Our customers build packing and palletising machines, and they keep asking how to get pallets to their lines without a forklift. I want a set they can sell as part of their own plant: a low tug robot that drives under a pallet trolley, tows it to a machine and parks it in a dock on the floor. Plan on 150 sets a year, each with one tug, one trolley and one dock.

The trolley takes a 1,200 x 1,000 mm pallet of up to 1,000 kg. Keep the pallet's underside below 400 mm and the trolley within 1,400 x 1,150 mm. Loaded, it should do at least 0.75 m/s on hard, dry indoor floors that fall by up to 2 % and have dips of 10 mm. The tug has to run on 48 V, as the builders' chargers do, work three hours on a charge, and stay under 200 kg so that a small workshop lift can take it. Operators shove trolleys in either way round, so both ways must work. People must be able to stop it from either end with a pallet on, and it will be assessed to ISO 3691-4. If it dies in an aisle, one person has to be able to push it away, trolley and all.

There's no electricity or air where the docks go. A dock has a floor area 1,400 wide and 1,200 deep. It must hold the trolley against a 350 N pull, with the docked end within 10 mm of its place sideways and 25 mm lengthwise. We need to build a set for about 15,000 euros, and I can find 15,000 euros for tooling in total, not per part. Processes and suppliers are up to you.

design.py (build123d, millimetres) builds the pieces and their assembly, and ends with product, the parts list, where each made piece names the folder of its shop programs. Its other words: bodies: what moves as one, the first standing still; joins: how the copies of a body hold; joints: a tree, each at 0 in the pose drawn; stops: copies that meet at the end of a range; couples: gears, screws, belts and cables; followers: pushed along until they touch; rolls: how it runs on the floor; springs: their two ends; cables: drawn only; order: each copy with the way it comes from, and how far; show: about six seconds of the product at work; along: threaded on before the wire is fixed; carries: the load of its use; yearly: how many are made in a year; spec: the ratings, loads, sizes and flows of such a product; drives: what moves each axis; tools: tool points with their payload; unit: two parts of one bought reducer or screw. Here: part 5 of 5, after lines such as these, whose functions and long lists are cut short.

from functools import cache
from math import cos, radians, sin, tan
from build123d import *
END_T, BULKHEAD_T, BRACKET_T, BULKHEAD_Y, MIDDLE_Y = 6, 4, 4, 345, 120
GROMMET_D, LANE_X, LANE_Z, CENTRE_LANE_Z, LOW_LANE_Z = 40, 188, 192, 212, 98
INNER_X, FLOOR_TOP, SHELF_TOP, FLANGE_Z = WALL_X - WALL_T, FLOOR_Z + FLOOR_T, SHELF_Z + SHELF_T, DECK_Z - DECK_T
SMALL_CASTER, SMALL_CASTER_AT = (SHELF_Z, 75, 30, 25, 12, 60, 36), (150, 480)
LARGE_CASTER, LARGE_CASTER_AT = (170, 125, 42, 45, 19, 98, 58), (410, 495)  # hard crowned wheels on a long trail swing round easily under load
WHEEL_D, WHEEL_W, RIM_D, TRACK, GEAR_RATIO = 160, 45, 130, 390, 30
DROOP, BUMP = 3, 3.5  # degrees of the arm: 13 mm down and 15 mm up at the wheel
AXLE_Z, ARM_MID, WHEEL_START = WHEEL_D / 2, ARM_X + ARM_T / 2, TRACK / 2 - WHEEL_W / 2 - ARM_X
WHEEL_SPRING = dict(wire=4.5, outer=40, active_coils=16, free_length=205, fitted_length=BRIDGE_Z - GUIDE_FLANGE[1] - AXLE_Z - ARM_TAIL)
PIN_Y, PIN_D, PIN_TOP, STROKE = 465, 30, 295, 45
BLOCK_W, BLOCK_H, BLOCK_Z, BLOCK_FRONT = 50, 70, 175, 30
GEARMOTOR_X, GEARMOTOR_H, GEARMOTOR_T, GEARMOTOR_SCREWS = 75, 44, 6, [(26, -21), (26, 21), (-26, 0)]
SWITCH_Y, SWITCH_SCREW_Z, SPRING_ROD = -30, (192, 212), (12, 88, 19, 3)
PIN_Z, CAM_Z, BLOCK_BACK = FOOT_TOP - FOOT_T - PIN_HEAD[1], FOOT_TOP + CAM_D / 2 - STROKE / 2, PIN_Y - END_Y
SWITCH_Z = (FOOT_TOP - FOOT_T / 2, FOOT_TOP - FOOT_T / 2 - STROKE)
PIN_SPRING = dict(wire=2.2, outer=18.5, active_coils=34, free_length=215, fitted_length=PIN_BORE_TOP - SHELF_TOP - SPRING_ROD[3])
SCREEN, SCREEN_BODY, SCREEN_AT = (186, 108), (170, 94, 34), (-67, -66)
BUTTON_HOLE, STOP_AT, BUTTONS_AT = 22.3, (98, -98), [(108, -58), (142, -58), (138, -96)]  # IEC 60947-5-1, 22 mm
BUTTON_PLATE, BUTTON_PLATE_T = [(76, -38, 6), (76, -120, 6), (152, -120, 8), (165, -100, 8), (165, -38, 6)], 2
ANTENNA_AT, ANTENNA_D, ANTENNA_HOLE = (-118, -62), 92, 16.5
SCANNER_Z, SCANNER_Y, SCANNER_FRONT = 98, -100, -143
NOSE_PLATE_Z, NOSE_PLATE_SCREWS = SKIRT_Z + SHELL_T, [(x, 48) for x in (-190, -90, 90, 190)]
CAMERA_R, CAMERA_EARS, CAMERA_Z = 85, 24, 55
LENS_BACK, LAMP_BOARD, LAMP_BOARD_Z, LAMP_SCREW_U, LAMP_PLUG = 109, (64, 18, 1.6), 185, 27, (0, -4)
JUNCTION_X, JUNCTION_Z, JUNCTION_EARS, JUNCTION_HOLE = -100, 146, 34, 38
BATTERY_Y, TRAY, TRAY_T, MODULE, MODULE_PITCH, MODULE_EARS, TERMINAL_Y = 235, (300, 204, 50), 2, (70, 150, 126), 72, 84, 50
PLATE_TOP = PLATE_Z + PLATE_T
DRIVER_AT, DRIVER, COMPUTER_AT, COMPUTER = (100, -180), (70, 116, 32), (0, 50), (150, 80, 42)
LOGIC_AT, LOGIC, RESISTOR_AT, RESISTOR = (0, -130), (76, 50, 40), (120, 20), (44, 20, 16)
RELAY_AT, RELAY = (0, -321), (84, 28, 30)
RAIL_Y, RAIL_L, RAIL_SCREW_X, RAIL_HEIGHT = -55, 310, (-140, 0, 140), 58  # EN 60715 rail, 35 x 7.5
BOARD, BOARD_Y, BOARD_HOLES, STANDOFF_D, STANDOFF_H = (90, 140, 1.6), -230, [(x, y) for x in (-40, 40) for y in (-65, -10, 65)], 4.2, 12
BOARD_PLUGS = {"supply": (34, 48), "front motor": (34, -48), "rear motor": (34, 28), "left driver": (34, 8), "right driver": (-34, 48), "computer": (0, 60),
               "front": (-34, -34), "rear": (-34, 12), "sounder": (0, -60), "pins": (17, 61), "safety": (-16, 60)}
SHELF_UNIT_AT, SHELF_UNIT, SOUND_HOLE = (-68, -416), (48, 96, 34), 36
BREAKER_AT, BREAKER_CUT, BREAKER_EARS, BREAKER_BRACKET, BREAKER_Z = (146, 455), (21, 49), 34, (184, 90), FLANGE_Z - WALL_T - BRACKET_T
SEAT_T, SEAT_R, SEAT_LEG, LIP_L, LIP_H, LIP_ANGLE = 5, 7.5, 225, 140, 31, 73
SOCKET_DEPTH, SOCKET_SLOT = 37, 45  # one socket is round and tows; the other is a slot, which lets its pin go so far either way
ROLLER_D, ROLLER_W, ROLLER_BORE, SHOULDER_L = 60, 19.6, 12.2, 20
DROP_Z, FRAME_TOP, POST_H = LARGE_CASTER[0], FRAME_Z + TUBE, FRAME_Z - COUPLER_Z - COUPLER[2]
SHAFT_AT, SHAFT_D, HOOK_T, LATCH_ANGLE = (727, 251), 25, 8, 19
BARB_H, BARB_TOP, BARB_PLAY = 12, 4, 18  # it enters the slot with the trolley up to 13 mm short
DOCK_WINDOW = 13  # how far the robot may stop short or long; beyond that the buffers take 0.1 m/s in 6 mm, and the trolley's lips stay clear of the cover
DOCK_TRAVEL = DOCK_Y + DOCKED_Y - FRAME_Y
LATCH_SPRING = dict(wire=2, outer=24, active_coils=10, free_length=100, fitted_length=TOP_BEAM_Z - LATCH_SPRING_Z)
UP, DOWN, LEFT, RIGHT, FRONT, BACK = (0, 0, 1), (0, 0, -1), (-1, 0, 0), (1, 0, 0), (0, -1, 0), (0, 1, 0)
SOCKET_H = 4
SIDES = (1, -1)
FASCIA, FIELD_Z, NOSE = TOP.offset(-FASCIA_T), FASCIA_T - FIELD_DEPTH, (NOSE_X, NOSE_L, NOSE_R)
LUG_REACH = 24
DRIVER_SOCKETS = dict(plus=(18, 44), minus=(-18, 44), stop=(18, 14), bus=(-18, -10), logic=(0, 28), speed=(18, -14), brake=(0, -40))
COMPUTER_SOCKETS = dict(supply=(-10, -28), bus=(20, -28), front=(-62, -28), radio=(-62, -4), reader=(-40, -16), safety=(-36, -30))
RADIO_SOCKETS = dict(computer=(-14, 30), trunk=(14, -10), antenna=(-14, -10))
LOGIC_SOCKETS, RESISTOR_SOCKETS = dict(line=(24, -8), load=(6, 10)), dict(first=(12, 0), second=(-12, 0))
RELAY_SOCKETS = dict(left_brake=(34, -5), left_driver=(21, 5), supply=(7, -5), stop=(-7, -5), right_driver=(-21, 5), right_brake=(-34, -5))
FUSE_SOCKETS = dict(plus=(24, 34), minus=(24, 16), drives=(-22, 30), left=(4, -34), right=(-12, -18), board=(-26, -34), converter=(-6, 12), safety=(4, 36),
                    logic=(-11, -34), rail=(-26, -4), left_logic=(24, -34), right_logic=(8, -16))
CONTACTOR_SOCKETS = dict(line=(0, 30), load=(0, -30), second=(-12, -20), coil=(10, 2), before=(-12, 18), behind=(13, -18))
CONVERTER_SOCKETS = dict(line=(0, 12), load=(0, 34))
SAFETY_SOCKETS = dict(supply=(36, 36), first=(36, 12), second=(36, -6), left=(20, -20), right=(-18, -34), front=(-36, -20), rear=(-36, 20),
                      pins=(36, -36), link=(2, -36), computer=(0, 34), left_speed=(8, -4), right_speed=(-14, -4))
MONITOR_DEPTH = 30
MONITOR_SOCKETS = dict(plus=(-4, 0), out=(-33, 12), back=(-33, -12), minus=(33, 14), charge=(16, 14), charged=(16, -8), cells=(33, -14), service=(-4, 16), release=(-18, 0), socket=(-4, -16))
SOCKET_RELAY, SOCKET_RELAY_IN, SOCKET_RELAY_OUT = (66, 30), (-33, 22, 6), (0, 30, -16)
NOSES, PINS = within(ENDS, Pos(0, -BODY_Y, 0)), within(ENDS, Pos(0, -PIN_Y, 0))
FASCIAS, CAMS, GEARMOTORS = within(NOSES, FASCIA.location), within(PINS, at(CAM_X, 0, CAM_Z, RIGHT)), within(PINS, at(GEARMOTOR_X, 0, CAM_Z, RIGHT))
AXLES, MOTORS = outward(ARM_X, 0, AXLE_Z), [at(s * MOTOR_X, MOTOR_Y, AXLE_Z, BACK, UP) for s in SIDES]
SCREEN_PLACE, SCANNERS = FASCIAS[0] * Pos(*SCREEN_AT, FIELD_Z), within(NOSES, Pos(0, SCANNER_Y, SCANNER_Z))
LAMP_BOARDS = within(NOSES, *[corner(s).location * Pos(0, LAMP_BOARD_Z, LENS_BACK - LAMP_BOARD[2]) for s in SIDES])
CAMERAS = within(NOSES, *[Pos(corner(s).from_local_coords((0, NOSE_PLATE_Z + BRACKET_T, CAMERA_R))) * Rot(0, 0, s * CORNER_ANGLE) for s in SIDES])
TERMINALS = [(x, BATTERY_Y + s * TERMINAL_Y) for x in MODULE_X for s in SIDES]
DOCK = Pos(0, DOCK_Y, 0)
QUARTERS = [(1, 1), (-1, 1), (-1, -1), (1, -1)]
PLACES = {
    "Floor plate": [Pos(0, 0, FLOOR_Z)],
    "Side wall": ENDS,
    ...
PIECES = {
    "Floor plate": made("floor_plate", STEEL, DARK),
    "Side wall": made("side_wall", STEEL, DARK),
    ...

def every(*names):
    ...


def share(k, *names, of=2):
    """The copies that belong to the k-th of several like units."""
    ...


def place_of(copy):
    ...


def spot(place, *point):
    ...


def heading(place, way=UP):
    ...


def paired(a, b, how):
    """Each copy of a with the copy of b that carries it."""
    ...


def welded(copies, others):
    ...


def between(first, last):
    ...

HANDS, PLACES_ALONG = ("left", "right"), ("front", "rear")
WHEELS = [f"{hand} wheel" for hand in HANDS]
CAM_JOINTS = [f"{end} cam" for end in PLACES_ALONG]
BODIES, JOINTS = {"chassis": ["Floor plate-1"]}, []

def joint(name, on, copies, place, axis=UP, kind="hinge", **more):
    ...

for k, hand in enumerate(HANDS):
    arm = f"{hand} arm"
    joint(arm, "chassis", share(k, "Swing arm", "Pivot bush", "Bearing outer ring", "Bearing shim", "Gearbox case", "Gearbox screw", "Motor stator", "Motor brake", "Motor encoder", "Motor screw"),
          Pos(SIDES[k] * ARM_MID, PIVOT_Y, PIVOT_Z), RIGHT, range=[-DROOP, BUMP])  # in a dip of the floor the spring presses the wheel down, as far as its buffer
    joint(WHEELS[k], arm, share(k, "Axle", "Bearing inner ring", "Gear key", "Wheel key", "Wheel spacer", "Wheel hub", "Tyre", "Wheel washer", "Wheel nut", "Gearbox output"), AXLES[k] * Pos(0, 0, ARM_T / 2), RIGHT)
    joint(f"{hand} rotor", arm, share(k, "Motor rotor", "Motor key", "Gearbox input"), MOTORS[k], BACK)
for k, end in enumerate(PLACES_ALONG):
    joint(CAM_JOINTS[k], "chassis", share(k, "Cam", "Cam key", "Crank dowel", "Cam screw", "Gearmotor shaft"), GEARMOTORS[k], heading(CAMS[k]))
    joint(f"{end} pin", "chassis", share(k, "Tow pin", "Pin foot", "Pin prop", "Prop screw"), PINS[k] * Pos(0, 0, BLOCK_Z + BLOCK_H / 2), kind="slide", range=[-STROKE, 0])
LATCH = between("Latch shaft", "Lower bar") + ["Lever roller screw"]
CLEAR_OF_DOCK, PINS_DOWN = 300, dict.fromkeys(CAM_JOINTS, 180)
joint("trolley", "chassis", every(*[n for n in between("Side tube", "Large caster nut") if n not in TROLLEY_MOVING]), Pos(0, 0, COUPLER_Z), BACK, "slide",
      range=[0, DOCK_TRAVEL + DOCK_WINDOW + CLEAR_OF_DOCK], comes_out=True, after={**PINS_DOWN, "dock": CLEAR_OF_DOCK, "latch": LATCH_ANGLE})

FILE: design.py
joint("dock", "chassis", every(*[n for n in between("Post front", "Spring stud") if n not in LATCH + ["Lever roller"]]), DOCK, BACK, "slide",
      range=[-DOCK_TRAVEL - DOCK_WINDOW, CLEAR_OF_DOCK], comes_out=True, after={"latch": LATCH_ANGLE})
joint("latch", "dock", every(*LATCH), PLACES["Latch shaft"][0], RIGHT, range=[0, LATCH_ANGLE])
for k, place in enumerate(PLACES["Lever roller"]):
    joint(f"lever roller {k + 1}", "latch", [f"Lever roller-{k + 1}"], place * Pos(0, 0, ROLLER_W / 2), RIGHT)
for k, place in enumerate(PLACES["Guide roller"]):
    joint(f"guide roller {k + 1}", "trolley", [f"Guide roller-{k + 1}"], place * Pos(0, 0, ROLLER_W / 2))
for size, owner, on, caster in (("Small", "robot", "chassis", SMALL_CASTER), ("Large", "trolley", "trolley", LARGE_CASTER)):
    for k in range(1, 5):
        joint(f"{owner} swivel {k}", on, [f"{size} caster fork-{k}"], place_of(f"{size} caster fork-{k}") * Pos(0, 0, -caster[4] - 2))
        joint(f"{owner} caster {k}", f"{owner} swivel {k}", [f"{size} caster wheel-{k}"], place_of(f"{size} caster wheel-{k}"), RIGHT)

# All welds are MIG, with 309L wire where the latch's stainless bars meet plain steel; those round the sleeves are dressed flush.
# Screws in tapped metal are set with a medium threadlocker, but for those of the terminals, which their spring washers keep tight.
CROSS_PLATES, COUPLERS = every("Bulkhead", "Middle bulkhead"), every("Coupler", "Slotted coupler")
JOINS = [
    *welded(every("Floor plate"), CROSS_PLATES), *welded(every("Side wall"), CROSS_PLATES + every("Floor plate", "End plate", "Caster shelf")),
    *paired("Caster shelf", "Bulkhead", "weld"), *paired("Caster shelf", "End plate", "weld"), *welded(["Ledge-1"], ["Bulkhead-1"]), *welded(["Ledge-2"], ["Middle bulkhead-1"]),
    *[join for piece in ("Rubbing strip", "Wheel housing", "Cable shelf") for join in paired(piece, "Side wall", "weld")], *welded(every("Breaker bracket"), ["Side wall-1"]),
    *paired("Wheel housing", "Cable shelf", "weld"), *paired("Wheel housing", "Floor plate", "weld"),
    *[[grommet, (every("Bulkhead") + ["Middle bulkhead-1"])[k // 3], "snap"] for k, grommet in enumerate(every("Grommet"))],
    *paired("Pivot bush", "Swing arm", "press"), *paired("Clevis dowel", "Clevis", "press"), *paired("Circlip", "Pivot pin", "snap"),
    *paired("Bearing inner ring", "Axle", "press"), *paired("Tyre", "Wheel hub", "press"), *paired("Droop buffer", "Jacking bolt", "press"),
    *paired("Pin bush", "Guide block", "press"), *paired("Wiper", "Guide block", "press"), *paired("Foot dowel", "Guide block", "press"), *paired("Pin foot", "Tow pin", "press"),
    *paired("Crank dowel", "Cam", "press"), *[[cushion, coupler, "press"] for cushion, coupler in zip(every("Pin cushion"), COUPLERS)],
    *paired("Shell cheek", "Upper shell", "glue"), *paired("Left lens", "Upper shell", "glue"), *paired("Right lens", "Upper shell", "glue"),
    *paired("Left window", "Lower band", "glue"), *paired("Right window", "Lower band", "glue"),
    ["Screen glass-1", "Screen-1", "glue"],  # the screen is bought with its glass bonded on
    *[[insert, every("Nose fascia", "Tail fascia")[k // 4], "press"] for k, insert in enumerate(every("Fascia insert"))],  # knurled, and melted in with a hot tip
    *paired("Standoff", "Electronics plate", "press"), *[[unit, "DIN rail-1", "snap"] for unit in every("Fuse block", "Contactor", "Converter", "Safety controller")],
    *welded(every("Side tube"), every("End tube")), *welded(every("Centre rail"), every("End tube", "Skid plate")), *paired("Rail sleeve", "Centre rail", "weld"),
    *[join for k, (x, y) in enumerate(QUARTERS) for join in welded([f"Corner brace-{k + 1}", f"Corner seat-{k + 1}", f"Drop bracket {'AB'[x != y]}-{1 + (y < 0)}"], [f"Side tube-{1 + (x < 0)}", f"End tube-{1 + (y < 0)}"])],
    *[[f"Drop bracket {'AB'[x != y]}-{1 + (y < 0)}", f"Guide rail-{1 + (x < 0)}", "weld"] for x, y in QUARTERS],
    *paired("Post back", "Post front", "weld"), *paired("Post cap", "Post front", "weld"), *paired("Post foot", "Post front", "weld"), *paired("Post foot", "Post back", "weld"),
    *[join for arm in ("Upper arm", "Lower arm") for end in ("Post back", "Dock leg") for join in paired(arm, end, "weld")],
    *paired("Leg sleeve", "Dock leg", "weld"), *[[f"Dock foot-{k + 1}", carrier, "weld"] for k, carrier in enumerate(every("Dock leg", "Side housing"))],
    *welded(every("Side housing", "Dock cheek"), every("Top beam", "Low beam")), *welded(every("Low beam"), every("Stub leg", "Pedestal", "Target arm")), *welded(every("Dock target"), every("Target arm")),
    *welded(every("Gusset"), every("Pedestal")),
    *welded(every("Left trough", "Right trough", "Spring stud"), every("Top beam")), *welded(["Apron-1"], ["Left trough-1", "Dock cheek-1"]), *welded(["Apron-2"], ["Right trough-1", "Dock cheek-2"]),
    *paired("Rivet nut", "Top beam", "crimp"),
    *welded(every("Latch hook", "Lever arm"), every("Latch shaft")), *welded(every("Lever arm", "Lever link"), every("Upper bar")), *welded(every("Lever link"), every("Lower bar")),
]


# ---- Order of assembly; each weldment is powder coated before its screwed parts go on, and the cables are laid before the covers
def put(copies, way=None, travel=60):
    return [{"put": copies, "from": way, "travel": travel} if way else {"put": copies}]


def axial(copies, travel=30, sign=1):
    """Each along its own axis."""
    ways = {copy: heading(place_of(copy), (0, 0, sign)) for copy in copies}
    return [step for way in dict.fromkeys(ways.values()) for step in put([c for c in copies if ways[c] == way], way, travel)]


def along(copies, *path):
    return [{"put": copies, "path": path}]


def group(name, *steps):
    return [{"group": name, "steps": [step for some in steps for step in some]}]


def drive_steps(k):
    mine, name, out, back = lambda *names: share(k, *names), HANDS[k], heading(AXLES[k]), heading(AXLES[k], DOWN)
    bearing = lambda i: [mine("Bearing inner ring")[i], mine("Bearing outer ring")[i]]
    return [
        *group(f"{name} axle", put(mine("Axle")), put(bearing(0), back, 70), put(bearing(1), out, 80), put(mine("Gear key"), BACK, 10)),
        *group(f"{name} wheel", put(mine("Wheel hub")), put(mine("Tyre"), out)),
        *group(f"{name} motor", put(mine("Motor stator", "Motor rotor", "Motor brake", "Motor encoder")), put(mine("Motor key"), UP, 10)),
        *group(f"{name} clevis", put(mine("Clevis")), axial(mine("Clevis dowel"), 12, -1)),
        *group(f"{name} drive", put(mine("Swing arm")), axial(mine("Pivot bush"), 20, -1), put([f"@{name} axle"], back, 105), put(mine("Bearing shim"), back),
               put(mine("Gearbox case", "Gearbox output", "Gearbox input"), back), axial(mine("Gearbox screw"), 50), put([f"@{name} motor"], FRONT, 40), axial(mine("Motor screw"), 170),
               put(mine("Wheel spacer"), out, 70), put(mine("Wheel key"), BACK, 10), put([f"@{name} clevis"], FRONT, 70), axial(mine("Pivot pin"), 90), axial(mine("Circlip"), 4)),
        *along([f"@{name} drive"], (0, 0, 8), (58 * back[0], 0, 0), (0, -23, 0), (0, 0, 260)), *axial(mine("Clevis screw"), 35),
        *put([f"@{name} wheel"], out, 90), *axial(mine("Wheel washer"), 50), *axial(mine("Wheel nut"), 50),
    ]


def pin_steps(k):
    mine, name = lambda *names: share(k, *names), PLACES_ALONG[k]
    return [
        *put(mine("Spring rod"), UP, 150), *axial(mine("Rod screw")), *put(mine("Pin spring"), UP, 150),
        *group(f"{name} pin", put(mine("Tow pin")), put(mine("Pin foot"), UP, 140), put(mine("Pin prop"), UP), axial(mine("Prop screw"))),
        *group(f"{name} guide", put(mine("Guide block")), axial(mine("Pin bush"), 40, -1), axial(mine("Wiper")), axial(mine("Foot dowel")), put([f"@{name} pin"], DOWN, 180),
               axial(mine("Switch plate"), 20, -1), axial(mine("Switch plate screw")), axial(mine("Pin switch")), axial(mine("Switch nut"), 40)),
        *put([f"@{name} guide"], UP, 150), *axial(mine("Block screw")),
        *group(f"{name} eccentric", put(mine("Cam")), axial(mine("Crank dowel"), 20, -1)),
        *group(f"{name} cam", put(mine("Gearmotor bracket")), axial(mine("Gearmotor case", "Gearmotor shaft"), 40), axial(mine("Gearmotor screw")),
               put(mine("Cam key"), heading(CAMS[k], RIGHT), 10), put([f"@{name} eccentric"], heading(CAMS[k], DOWN), 30), axial(mine("Cam screw"), 10)),
        *along([f"@{name} cam"], (10 * SIDES[k], 0, 0), (0, 0, 110)), *axial(mine("Bracket screw")),
    ]


def nose_steps(k):
    mine, name, out = lambda *names: share(k, *names), PLACES_ALONG[k], heading(NOSES[k], FRONT)
    top, under = heading(FASCIAS[k]), heading(FASCIAS[k], DOWN)
    behind = [heading(place, DOWN) for place in LAMP_BOARDS[2 * k:2 * k + 2]]
    if k == 0:
        controls = [put(every("Screen", "Screen glass"), top), put(every("Screen clamp"), under, 40), put(every("Button plate"), top),
                    *[put([button, cap], top) for button, cap in zip(every("Button"), every("Start cap", "Reset cap", "Halt cap"))]]
    else:
        controls = [put(every("Antenna", "Key switch", "Release switch", "Charge socket"), top), axial(every("Antenna nut"))]
    return [
        *put(mine("Nose plate"), out), *axial(mine("Nose plate screw")), *put(mine("Tape sensor", "Camera"), UP), *axial(mine("Sensor screw")),
        *put(mine("Junction box"), out), *axial(mine("Junction screw")),
        *group(f"{name} scanner", put(mine("Scanner shelf")), put(mine("Scanner", "Scanner display"), UP), axial(mine("Scanner screw"))),
        *put([f"@{name} scanner"], out), *axial(mine("Scanner shelf screw")),
        *group(f"{name} band", put(mine("Lower band")), put(mine("Left window"), behind[0], 15), put(mine("Right window"), behind[1], 15)),
        *put([f"@{name} band"], out, 160), *axial(mine("Band screw")),
        *group(f"{name} fascia", put(every("Nose fascia", "Tail fascia")[k:k + 1]), axial(mine("Fascia insert"), 10), *controls, put(mine("Stop button", "Stop head"), top), axial(mine("Ring nut"), 35)),
        *group(f"{name} hood", put(mine("Upper shell")), put(mine("Left lens"), behind[0], 25), put(mine("Right lens"), behind[1], 25), axial(mine("Lamp board"), 10, -1), axial(mine("Lamp screw"), 10),
               put(mine("Shell cheek"), DOWN, 80), put([f"@{name} fascia"], top), put(mine("Hood bracket"), under), axial(mine("Fascia screw"), 15)),
        *put([f"@{name} hood"], out, 160),
        *[step for screw in mine("Hood screw") for step in along([screw], (0, -30 * out[1], 0), (-place_of(screw).position.X / 4, 0, 0), (0, 0, 90))],
    ]


def caster_steps(size):
    return [step for k in range(4) for step in put(share(k, f"{size} caster plate", f"{size} caster fork", f"{size} caster wheel", of=4), DOWN, 100)]


def dock_side_steps(k):
    mine = lambda *names: share(k, *names)
    return group(f"{HANDS[k]} dock side", put(mine("Post foot")), put(mine("Post front"), UP), put(mine("Post back"), BACK), put(mine("Post cap"), UP),
                 put(mine("Upper arm", "Lower arm"), BACK), put(mine("Dock leg"), BACK), axial(mine("Leg sleeve"), 50), put([f"Dock foot-{k + 1}"], DOWN),
                 put(mine("Guide strip"), (-SIDES[k], 0, 0)), axial(mine("Guide strip screw"), 35))


ORDER = [
    *put(every("Floor plate")), *put(CROSS_PLATES, UP), *put(every("Ledge", "Caster shelf"), UP, 130), *axial(every("End plate")), *put(["Side wall-1"], RIGHT, 80), *put(["Side wall-2"], LEFT, 80),
    *[step for k, s in enumerate(SIDES) for step in along(share(k, "Wheel housing"), (-58 * s, 0, 0), (0, 0, 230)) + along(share(k, "Cable shelf"), (-80 * s, 0, 0), (0, 0, 90)) + put(share(k, "Rubbing strip"), (s, 0, 0))],
    *along(every("Breaker bracket"), (-30, 0, 0), (0, 0, 30)),
    *axial(every("Grommet"), 12), *caster_steps("Small"), *axial(every("Small caster screw"), 20),
    *drive_steps(0), *drive_steps(1), *pin_steps(0), *pin_steps(1),
    *group("charging contacts", put(every("Charge block")), put(every("Charge pad"), DOWN), put(every("Charge lug") + every("Charge washer")[2:], UP), axial(every("Terminal washer")[len(TERMINALS):]), axial(every("Pad screw", "Lug screw"))),
    *along(["@charging contacts"], (0, 0, 22), (0, 13, 0), (0, 0, 220)), *axial(every("Charge washer")[:2]), *axial(every("Charge block screw")),
    *put(every("Sounder", "Radio"), UP, 140), *axial(every("Shelf unit screw")), *put(every("Rubber mount"), UP),
    *group("electronics", put(every("Electronics plate")), put(every("Standoff"), DOWN, 15), put(every("Control board", "Servo driver", "Computer", "Logic converter", "Precharge resistor", "Release relay", "DIN rail"), UP),
           axial(every("Board screw", "Unit screw", "Rail screw")), put(every("Fuse block", "Contactor", "Converter", "Safety controller"), UP)),
    *put(["@electronics"], UP, 110), *axial(every("Mount screw")),
    *put(every("Bridge bracket"), UP, 80), *axial(every("Bridge screw")), *put(every("Wheel spring"), UP, 160), *put(every("Spring guide"), UP, 140), *put(every("Spring bridge"), UP, 90),
    *[step for k in range(2) for step in group(f"{HANDS[k]} jack", put(share(k, "Jacking bolt")), put(share(k, "Jacking nut"), DOWN, 205)) + put([f"@{HANDS[k]} jack"], UP, 220)],
    *axial(every("Draw washer")), *axial(every("Draw bolt"), 120),
    *put(every("Droop buffer"), DOWN, 30), *axial(every("Droop washer"), 20), *axial(every("Droop nut"), 20), *put(every("Belly plate"), DOWN, 30), *axial(every("Belly screw"), 15),
    *put(every("Battery tray"), UP, 220), *put(every("Battery module"), UP, 220), *axial(every("Module screw")), *put(every("Busbar", "Pack fuse"), UP), *put(every("Battery lug"), UP),
    *axial(every("Terminal washer")[:len(TERMINALS)] + every("Fuse washer")), *axial(every("Terminal screw", "Fuse screw")), *put(every("Battery lid"), UP, 70), *axial(every("Lid screw")),
    *put(every("Battery monitor", "Socket relay", "RFID reader"), UP, 70), *axial(every("Wall unit screw"), 10), *nose_steps(0), *nose_steps(1),
    *along(every("Main breaker"), (0, 0, -14), (-45, 0, 0), (0, 0, 90)), *axial(every("Breaker screw"), 15),
    *axial(every("Side panel")), *axial(every("Panel screw")), *put(every("Front deck", "Middle deck", "Rear deck"), UP), *axial(every("Deck screw")),

    *[step for k in range(2) for step in group(f"{PLACES_ALONG[k]} coupler", put([COUPLERS[k]]), put(share(k, "Coupler post", "Pin cushion"), UP),
                                               put(every("Front channel", "Rear channel")[k:k + 1], UP), axial(share(k, "Coupler bolt"), 60))],
    *group("trolley", put(["End tube-1"]), put(every("Side tube", "Centre rail"), FRONT), put(["End tube-2"], FRONT), axial(every("Rail sleeve"), 40), put(every("Corner brace"), UP), put(every("Corner seat"), UP),
           put(every("Drop bracket A", "Drop bracket B", "Skid plate"), DOWN), put(every("Guide rail"), DOWN),
           put(["@front coupler"], UP, 100), put(["@rear coupler"], UP, 100), axial(every("Channel bolt"), 55), put(every("Channel shim"), UP, 30),
           axial(every("Channel nut"), 15), put(every("RFID tag"), DOWN), axial(every("Tag screw")),
           put(every("Guide roller"), UP), axial(every("Guide roller screw"), 60),
           caster_steps("Large"), axial(every("Large caster nut"), 4), [step for k, (_, y) in enumerate(QUARTERS) for screw in share(k, "Large caster screw", of=4) for step in along([screw], (0, 0, 90), (0, 180 * y, 0))]),
    *put(["@trolley"], UP, 320),

    *dock_side_steps(0), *dock_side_steps(1),
    *group("latch", put(every("Upper bar")), put(["Lever link-1"], RIGHT), put(["Lever link-2"], LEFT), put(every("Lower bar"), RIGHT, 130), put(["Lever arm-1"], RIGHT), put(["Lever arm-2"], LEFT),
           put(every("Latch shaft"), RIGHT, 600), put(["Shaft collar-1"], RIGHT, 80), put(["Shaft collar-2"], LEFT, 80),
           put(["Latch hook-1"], RIGHT), put(["Latch hook-2"], LEFT), axial(every("Lever roller")), axial(every("Lever roller screw"), 40)),
    *group("dock", put(["Side housing-1"]), put(every("Top beam", "Low beam"), LEFT), put(["Side housing-2"], LEFT), put(every("Stub leg", "Pedestal", "Spring stud") + every("Dock foot")[2:], DOWN),
           put(every("Target arm", "Gusset", "Left trough", "Right trough"), FRONT), put(every("Dock target"), FRONT), put(every("Dock cheek"), DOWN, 280), put(every("Apron"), DOWN, 170),
           put(every("Wear strip", "Stop plate"), FRONT), put(every("Stop stem"), FRONT), axial(every("Strip screw", "Stop plate screw", "Stop stem screw"), 20), axial(every("Strip nut"), 20), axial(every("Stop buffer")),
           put(every("Pillow block"), UP, 90), along(["@latch"], (0, 0, 33), (0, -70, 0), (0, 0, 220)), put(every("Pillow cap"), UP), axial(every("Pillow sleeve"), 110), axial(every("Pillow washer")), axial(every("Pillow screw"), 130),
           axial(every("Pillow nut"), 20), axial(every("Collar screw"), 15), put(every("Latch spring"), BACK),
           put(["@left dock side"], FRONT, 130), put(["@right dock side"], FRONT, 130), axial(every("Side bolt"), 70), axial(every("Side nut"), 20), put(every("Rivet nut"), UP), put(every("Dock cover"), UP), axial(every("Cover screw"))),
    *put(["@dock"], BACK, 100),
]


# ---- Cables, tied down on the cable shelves; their ties and plugs aren't drawn, and a trunk of several cores is one cable
def lead(d, colour, *points, start="chassis"):
    """A cable along straights, bent at a little over three diameters."""
    p = [Vector(point) for point in points]
    ways = [(b - a).normalized() for a, b in zip(p, p[1:])]
    through = [[start, tuple(p[0]), tuple(ways[0])]]
    for point, before, after in zip(p[1:], ways, ways[1:]):
        reach = 3.1 * d * tan(radians(before.get_angle(after)) / 2)
        if reach > 0.1:
            through += [["chassis", tuple(point - before * reach), tuple(before)], ["chassis", tuple(point + after * reach), tuple(after)]]
    return {"d": d, "finish": f"{colour} rubber", "through": through + [["chassis", tuple(p[-1]), tuple(ways[-1])]]}


def socket(copy, sockets, height, name):
    return spot(place_of(copy), *sockets[name], height)


fuses = lambda name: socket("Fuse block-1", FUSE_SOCKETS, RAIL_HEIGHT, name)
contactor = lambda k, name: socket(f"Contactor-{k}", CONTACTOR_SOCKETS, RAIL_HEIGHT, name)
converter = lambda name: socket("Converter-1", CONVERTER_SOCKETS, RAIL_HEIGHT, name)
safety = lambda name: socket("Safety controller-1", SAFETY_SOCKETS, RAIL_HEIGHT, name)
driver = lambda k, name: socket(f"Servo driver-{k + 1}", DRIVER_SOCKETS, DRIVER[2] + SOCKET_H, name)
computer = lambda name: socket("Computer-1", COMPUTER_SOCKETS, COMPUTER[2] + SOCKET_H, name)
logic = lambda name: socket("Logic converter-1", LOGIC_SOCKETS, LOGIC[2] + SOCKET_H, name)
resistor = lambda name: socket("Precharge resistor-1", RESISTOR_SOCKETS, RESISTOR[2] + SOCKET_H, name)
relay = lambda name: socket("Release relay-1", RELAY_SOCKETS, RELAY[2] + SOCKET_H, name)
radio = lambda name: socket("Radio-1", RADIO_SOCKETS, SHELF_UNIT[2] + SOCKET_H, name)
board = lambda name: socket("Control board-1", BOARD_PLUGS, BOARD[2], name)


def monitor(name, reach=26):
    """The last straight into a socket of the battery monitor."""
    x, z = MONITOR_SOCKETS[name]
    return [spot(place_of("Battery monitor-1"), x, MONITOR_DEPTH + SOCKET_H + y, z) for y in (reach, 0)]


def down(point, z):
    return [(*point[:2], z), point]


def arch(d, colour, a, b, z):
    return lead(d, colour, *down(a, z)[::-1], *down(b, z))


def lane(x, z, k, *ys):
    """The k-th of six places in a grommet."""
    return [(x + 9.5 * cos(radians(60 * k)), y, z + 9.5 * sin(radians(60 * k))) for y in ys]


power = lambda k, *ys: lane(LANE_X, LANE_Z, k, *ys)
signal = lambda k, *ys: lane(-LANE_X, LANE_Z, k, *ys)
centre = lambda k: lane(0, CENTRE_LANE_Z, k, 385, 310)
trunk = lambda k, x, z, reach=24: [spot(NOSES[k], JUNCTION_X + x, END_T + 4 + y, JUNCTION_Z + z) for y in (0, reach)]
lug = lambda copy, reach=22: [spot(place_of(copy), 0, LUG_REACH + y, 4.2) for y in (0, reach)]
breaker = lambda s: spot(place_of("Main breaker-1"), 11 + SOCKET_H, s * 20, -42)
gearmotor = lambda k: spot(GEARMOTORS[k], 0, 0, GEARMOTOR_H + SOCKET_H)
socket_relay = lambda point, way: [spot(place_of("Socket relay-1"), *(Vector(point) + Vector(way) * (SOCKET_H + reach))) for reach in (0, 40)]

def motor_leads(k):
    """Power, brake and encoder; the loop up to the driver or the release relay takes the arm's swing."""
    s, motor, arm, y, z = SIDES[k], MOTORS[k], f"{HANDS[k]} arm", DRIVER_AT[1] - DRIVER[1] / 2 - SOCKET_H, PLATE_TOP + 20
    loop = lambda x, apex, low: [(s * x, apex, low), (s * x, apex, z), (s * x, y, z)]
    return [lead(7, "orange", spot(motor, 37, 0, -80), *loop(72, -290, AXLE_Z + 37), start=arm),
            lead(4, "black", spot(motor, 34, 13, -118), spot(motor, 34, 13, -160), (s * 92, -274, AXLE_Z + 40), (s * 92, -274, 208), *down(relay(f"{HANDS[k]}_brake"), 208), start=arm),
            arch(4, "black", driver(k, "brake"), relay(f"{HANDS[k]}_driver"), 212),
            lead(5, "green", spot(motor, 10, 0, -156), spot(motor, 10, 0, -176), *loop(112, -284, AXLE_Z + 16), start=arm)]


def nose_leads(k):
    """Each lead of the hood hangs in a loop beside the junction box, out of the scanner's view, and is plugged in with the hood held 160 mm off."""
    nose, fascia = lambda *points: [spot(NOSES[k], *p) for p in points], lambda x, y, z, reach=14: [spot(FASCIAS[k], x, y, z - r) for r in (0, reach)]
    loop = lambda first, second, y, low, z, side: nose((first, y, z), (first, y, low), (second, y, low), (second, y, z), (JUNCTION_X + 25 * side, y, z))
    inboard = lambda y, nest=0: nose((70, y, 174 + 10 * nest)) + loop(44 - 6 * nest, 6 * nest - 44, y, 106 + 6 * nest, 174 + 10 * nest, 1)
    outboard = lambda y, z: loop(-168, -140, y, 90, z, -1)
    below = lambda x: nose((JUNCTION_X + x, -14, 72), (JUNCTION_X + x, -14, JUNCTION_Z - 46))
    camera = lambda i: [spot(CAMERAS[2 * k + i], 0, y, CAMERA_Z - NOSE_PLATE_Z - 4) for y in (23, 42)]
    lamp = lambda i: [spot(LAMP_BOARDS[2 * k + i], *LAMP_PLUG, z) for z in (0, -18)]
    stem = FIELD_Z - 34 + BUTTON_PLATE_T * (k == 0)
    return [
        lead(5, "black", spot(SCANNERS[k], -61, 40, 16), *nose((-88, -60, SCANNER_Z + 16), (-88, -22, SCANNER_Z + 16))),
        lead(4, "black", *nose((0, -101, NOSE_PLATE_Z + 16), (0, -78, NOSE_PLATE_Z + 16)), *below(14)),
        lead(4, "green", *camera(0), *nose((-50, -26, CAMERA_Z)), *below(2)), lead(4, "green", *camera(1), *below(-12)),
        lead(3, "black", *lamp(0), *nose((166, -40, 178)), *inboard(-6)), lead(3, "black", *lamp(1), *outboard(-8, 180)),
        lead(4, "yellow", *fascia(*STOP_AT, stem), *inboard(-17)),
        *[lead(d, "black", *fascia(*p, stem), *inboard(y, 1)) for p, y, d in zip(BUTTONS_AT, (-6, -12, -18), (3, 3, 3 + 2 * k))],
        lead(4, "black", *fascia(SCREEN_AT[0] - 33, SCREEN_AT[1] + 5, FIELD_Z - SCREEN_BODY[2] - 4, 18), *outboard(-17, 172)) if k == 0 else lead(3, "black", *fascia(*ANTENNA_AT, FIELD_Z - 18), *outboard(-17, 176)),
        *[lead(3, "black", *[spot(PINS[k], -BLOCK_W / 2 - 32 - x, SWITCH_Y, z) for x in (0, 16)], *trunk(k, 10, w, 18)[::-1]) for z, w in zip(SWITCH_Z, (-2, -10))],
    ]


# Supply and signals:
#   battery, 16 LFP cells, 51.2 V (44 to 58 V), 20 Ah -> 40 A fuse on its plus terminal -> monitor with relay -> 30 A main breaker -> fuse block, in 6 mm2 red and black; 25 A at full power
#   charging on the floor: pads -> the monitor's relay and 25 A fuse; it closes only on a charger's voltage at the pads and opens when their current ends, so that they are dead at other times
#   charging at the tail: socket -> junction box -> a lead of its own, 1.5 mm2 -> socket relay with 10 A fuse -> the monitor, on the battery's side of the pads' relay; it closes on the plug's pilot, if the monitor allows
#   drive rail, 48 V, 20 A (50 A for 2 s): fuse block -> contactor 1 -> contactor 2, which closes once its resistor has charged the drivers -> both servo drivers;
#     each feeds its motor (orange, 4 x 1.5 mm2, 10 A), releases its brake through the release relay's rest contacts (black), reads its encoder (green), and passes the encoder's second channel to the safety controller
#   24 V, stabilised, 10 A: fuse block -> logic converter -> fuse block, and from there
#     3 A to the drivers' logic and the brakes, so that bus and wheel counts live through a stop;
#     7.5 A to the control board: MOSFET outputs for both pin motors, the lamps and the sounder; inputs for the pin switches and buttons; CAN to drivers, tape sensors and computer;
#     3 A to the safety controller -> yellow trunks to the scanners and stop buttons
#   12 V, 5 A: fuse block -> converter -> computer -> green trunks to screen, cameras, RFID reader and radio
#   safety: the pin motors' 24 V passes two relay contacts of the safety controller, closed only at creep speed and with no stop; it has the reset button and both pin-up switches from the board,
#     and switches the scanners' fields by wheel speed and the computer's request, the docking field only below 0.3 m/s.
#     A stop cuts the pin motors at once; the drivers brake to rest, and after 1.5 s at most the controller drops their torque and both contactors, and the brakes close
#   service, at the tail and clear of the pallet: the key switch opens the monitor's relay, and only then lets go of its key, which also works the release switch
#   brake release, 24 V 0.8 A, so that a dead train can be pushed away: the monitor's service output (live on the battery's reserve, which a charger in the socket restores) -> the key switch's off contact
#     -> release switch, which stays turned -> the hold-to-run grip, on the charging socket's signal contacts; its plug leaves the pilot open -> the tail stop's third contact -> monitor's through terminal -> release relay -> the nose stop's third contact -> the relay's coil and make contacts -> both brakes.
#     The brakes close when the grip is let go or unplugged, the key is turned back, or either stop is pressed
CABLES = [
    lead(6, "red", *lug("Battery lug-1"), *monitor("plus", 56)),
    lead(6, "black", *lug("Battery lug-2"), (-60, 262, 228), *monitor("minus", 46)),
    *[lead(3, "grey", *down(spot(place, 0, 0, MODULE[2] + 4), 194)[::-1], *monitor("cells", 34)) for place in PLACES["Battery module"]],
    lead(6, "red", *monitor("out")[::-1], *power(1, 285, BREAKER_AT[1] - 20), breaker(-1)),
    lead(6, "red", breaker(1), *power(0, BREAKER_AT[1] + 20, 70), (182, 20, 230), *down(fuses("plus"), 230)),
    lead(6, "black", *monitor("back", 36)[::-1], *power(5, 230, 40), (186, -16, 230), *down(fuses("minus"), 230)),
    *[lead(6, colour, *lug(f"Charge lug-{k + 1}"), (s * 6, -190, FLOOR_TOP + 4), (s * 6, 30, FLOOR_TOP + 4), (s * 6, 72, LOW_LANE_Z), (s * 6, 148, LOW_LANE_Z), (s * 6, 148, z), *monitor(name, 70))
      for k, (s, colour, name, z) in enumerate(((1, "red", "charge", 228), (-1, "black", "charged", 206)))],
    arch(6, "red", fuses("drives"), contactor(1, "line"), 228), arch(6, "red", contactor(1, "load"), contactor(2, "line"), 228),
    arch(6, "red", contactor(2, "load"), driver(0, "plus"), 228), arch(6, "red", contactor(2, "second"), driver(1, "plus"), 228),
    arch(6, "black", fuses("left"), driver(0, "minus"), 235), arch(6, "black", fuses("right"), driver(1, "minus"), 235),
    arch(3, "red", contactor(2, "before"), resistor("first"), 219), arch(3, "red", contactor(2, "behind"), resistor("second"), 223),
    arch(6, "grey", fuses("logic"), logic("line"), 228), arch(6, "grey", logic("load"), fuses("rail"), 242),
    *[arch(4, "grey", fuses(f"{hand}_logic"), driver(k, "logic"), 222) for k, hand in enumerate(HANDS)],
    arch(5, "grey", fuses("board"), board("supply"), 225), arch(4, "grey", fuses("converter"), converter("line"), 235), arch(4, "grey", converter("load"), computer("supply"), 222),
    arch(4, "grey", fuses("safety"), safety("supply"), 240), arch(3, "yellow", safety("first"), contactor(1, "coil"), 240), arch(3, "yellow", safety("second"), contactor(2, "coil"), 221),
    *[arch(4, "yellow", safety(hand), driver(k, "stop"), 241) for k, hand in enumerate(HANDS)], *[arch(4, "green", safety(f"{hand}_speed"), driver(k, "speed"), 231) for k, hand in enumerate(HANDS)],
    arch(5, "yellow", safety("pins"), board("pins"), 225), arch(4, "yellow", safety("link"), board("safety"), 222), arch(4, "yellow", safety("computer"), computer("safety"), 224),
    lead(6, "black", *trunk(1, 1, 0, 30), (86, 440, 196), *centre(0), (9.5, 274, CENTRE_LANE_Z), *monitor("service", 37)),
    lead(4, "black", *monitor("release", 44)[::-1], *power(2, 220, -230), (150, -300, 220), *down(relay("supply"), 220)),
    lead(3, "yellow", *down(relay("stop"), CENTRE_LANE_Z)[::-1], (-7, -400, CENTRE_LANE_Z), (-86, -460, 190), *trunk(0, 1, 0, 30)[::-1]),
    lead(5, "black", *trunk(1, -9, -9, 20), (96, 470, 196), *lane(0, CENTRE_LANE_Z, 2, 385, BULKHEAD_Y - SOCKET_RELAY_IN[1]), socket_relay(SOCKET_RELAY_IN, LEFT)[0]),
    lead(6, "black", *socket_relay(SOCKET_RELAY_OUT, BACK), *monitor("socket", 40)),
    *[arch(4, "purple", board(f"{hand} driver"), driver(k, "bus"), 204) for k, hand in enumerate(HANDS)], arch(4, "purple", board("computer"), computer("bus"), 243),
    *motor_leads(0), *motor_leads(1), *nose_leads(0), *nose_leads(1),
    lead(5, "black", gearmotor(0), *power(3, -PIN_Y, -312), *down(board("front motor"), 204)),
    lead(5, "black", gearmotor(1), *signal(4, PIN_Y, -60), (-165, -110, 216), *down(board("rear motor"), 216)),
    lead(6, "yellow", *trunk(0, -9, 8), *signal(2, -430, -170), (-180, -110, 230), *down(safety("front"), 230)),
    lead(6, "green", *trunk(0, 5, 10), *signal(1, -420, -40), (-160, 10, 218), *down(computer("front"), 218)),
    lead(6, "grey", *trunk(0, -8, -2, 14), (-150, -495, 165), *signal(5, -440, -310), *down(board("front"), 202)),
    lead(4, "green", spot(place_of("RFID reader-1"), 33 + SOCKET_H, 50, -14), *signal(0, -399, -20), (-150, 34, 226), *down(computer("reader"), 226)),
    lead(3, "black", *down(spot(place_of("Sounder-1"), -14, -30, SHELF_UNIT[2] + SOCKET_H), 162)[::-1], *signal(4, -420, -322), *down(board("sounder"), 186)),
    lead(6, "yellow", *trunk(1, -9, 8), (72, 430, 214), *centre(1), *signal(2, 190, 40), (-180, -4, 232), *down(safety("rear"), 232)),
    lead(6, "grey", *trunk(1, 5, 10), (62, 436, 204), *centre(3), *signal(3, 200, -150), (-170, -205, 210), *down(board("rear"), 210)),
    lead(5, "green", *trunk(1, -8, -2, 14), (108, 490, 172), *down(radio("trunk"), 172)), lead(3, "black", *trunk(1, -2, -10, 14), (116, 490, 162), *down(radio("antenna"), 162)),
    lead(5, "green", *down(radio("computer"), 200)[::-1], *centre(5), *signal(0, 180, 74), (-150, 46, 216), *down(computer("radio"), 216)),
]


# To leave it, the robot lowers the pin in the round socket and eases the other off its cushion. It creeps along the slot until the hooks have closed, and pulls with 400 N:
# if its wheels stall within 35 mm the trolley is latched and the second pin goes down; if not, it backs in again and reports a fault.
# To couple, the cams wait 35 degrees short of the top until the pins are home; their stops are timed from the pin switches.
def scene(seconds, robot, trolley, latch, cams, swivels, trolley_swivels):
    move = {"roll": robot, "dock": robot, "trolley": robot - trolley, "latch": latch, **dict(zip(CAM_JOINTS, cams))}
    for k in range(1, 5):
        move |= {f"robot swivel {k}": swivels, f"trolley swivel {k}": trolley_swivels, f"trolley caster {k}": round(trolley / radians(LARGE_CASTER[1] / 2)) * (1 if trolley_swivels == 0 else -1)}
    return {"move": move, "seconds": seconds}


DOCKED, LATCHED, PUSHED = -DOCK_TRAVEL, BARB_PLAY - 0.5 - DOCK_TRAVEL, 12
RAISED, IN_SLOT, LOWERED, IN_FUNNEL, RAISED_AGAIN = (0, 0), (180, 40), (180, 180), (268, 268), (360, 360)
SHOW = [
    scene(1.2, DOCKED + 110, DOCKED + 110, 0, RAISED, 180, 180), scene(0.2, DOCKED + 80, DOCKED + 80, PUSHED, RAISED, 180, 180), scene(0.5, DOCKED, DOCKED, PUSHED, RAISED, 180, 180),
    scene(2, DOCKED, DOCKED, PUSHED, IN_SLOT, 180, 180),
    scene(0.4, DOCKED + SOCKET_SLOT, DOCKED, 0, IN_SLOT, 180, 180), scene(0.3, LATCHED + SOCKET_SLOT, LATCHED, 0, IN_SLOT, 180, 180), scene(1.6, LATCHED + SOCKET_SLOT, LATCHED, 0, LOWERED, 180, 180),
    scene(1.2, CLEAR_OF_DOCK, LATCHED, 0, LOWERED, 0, 180),
    scene(1.2, LATCHED + SOCKET_SLOT, LATCHED, 0, LOWERED, 180, 180), scene(1, LATCHED + SOCKET_SLOT, LATCHED, 0, IN_FUNNEL, 180, 180), scene(0.5, DOCKED, DOCKED, PUSHED, IN_FUNNEL, 180, 180),
    scene(1.1, DOCKED, DOCKED, PUSHED, RAISED_AGAIN, 180, 180),
    scene(0.3, DOCKED + 80, DOCKED + 80, PUSHED, RAISED_AGAIN, 180, 180), scene(1.2, 0, 0, 0, RAISED_AGAIN, 0, 0),
]

PAYLOAD, PIN_LOAD = 1000, 750  # either pin may stand in the round socket, and then takes all the pull or braking that the tyres give

product = {
    "name": "Low-profile cart-towing mobile robot with trolley and dock",
    "yearly": 150,
    "pieces": PIECES,
    "bodies": BODIES,
    "joins": JOINS,
    "joints": JOINTS,
    "stops": [
        *[{"joint": f"{hand} arm", "at": angle, "between": share(k, "Swing arm", stop)} for k, hand in enumerate(HANDS) for angle, stop in ((-DROOP, "Droop buffer"), (BUMP, "Spring guide"))],
        *[{"joint": f"{end} pin", "at": 0, "between": [f"Pin foot-{k + 1}", f"Pin bush-{2 * k + 1}"]} for k, end in enumerate(PLACES_ALONG)],
        {"joint": "latch", "at": 0, "between": ["Latch hook-1", "Apron-1"]}, {"joint": "latch", "at": LATCH_ANGLE, "between": ["Latch hook-1", "Top beam-1"]},
    ],
    "couples": [{"follows": f"{hand} rotor", "drive": WHEELS[k], "ratio": GEAR_RATIO * SIDES[k], "between": share(k, "Gearbox input", "Gearbox output"), "unit": True} for k, hand in enumerate(HANDS)],
    "followers": [{"joint": f"{end} pin", "between": share(k, "Pin foot", "Cam"), "toward": 1} for k, end in enumerate(PLACES_ALONG)],
    "springs": [
        {"copy": copy, "from": [low, spot(place_of(copy))], "to": [high, spot(place_of(copy), 0, 0, spring["fitted_length"])]}
        for name, spring, bodies in (("Wheel spring", WHEEL_SPRING, [("left arm", "chassis"), ("right arm", "chassis")]), ("Pin spring", PIN_SPRING, [("chassis", "front pin"), ("chassis", "rear pin")]),
                                     ("Latch spring", LATCH_SPRING, [("latch", "dock")] * 2))
        for copy, (low, high) in zip(every(name), bodies)
    ],
    # 1.27 N m x 30 x 0.92 at each wheel, and the gearbox's limit as peak; 100 rpm gives 0.84 m/s.
    "drives": [
        *[{"joint": wheel, "by": share(k, "Motor stator", "Motor rotor"), "rated": 35, "peak": 80, "speed": 600, "brake": True} for k, wheel in enumerate(WHEELS)],
        *[{"joint": cam, "by": share(k, "Gearmotor case", "Gearmotor shaft"), "rated": 12, "peak": 24, "speed": 90} for k, cam in enumerate(CAM_JOINTS)],
    ],
    "tools": [{"on": "Corner seat-1", "at": (0, 0, FRAME_TOP + SEAT_T), "payload_kg": PAYLOAD}],  # the pallet lies on all four seats, and the pins only tow it
    "rolls": {"along": FRONT, "wheels": [*[[wheel, f"Tyre-{k + 1}"] for k, wheel in enumerate(WHEELS)], *[[f"robot caster {k}", f"Small caster wheel-{k}"] for k in range(1, 5)]]},
    "carries": [{"on": every("Corner seat"), "newtons": 9.81 * PAYLOAD}],
    "cables": CABLES,
    "order": ORDER,
    "show": SHOW,
    "spec": {
        "grams": 295000,  # an estimate for robot, trolley and dock together
        "volts": 48, "watts": 1200,
        "loads": [{"on": pin, "newtons": PIN_LOAD, "way": BACK, "at": spot(place_of(pin), 0, 0, PIN_TOP - 12 - PIN_Z)} for pin in every("Tow pin")],
    },
}
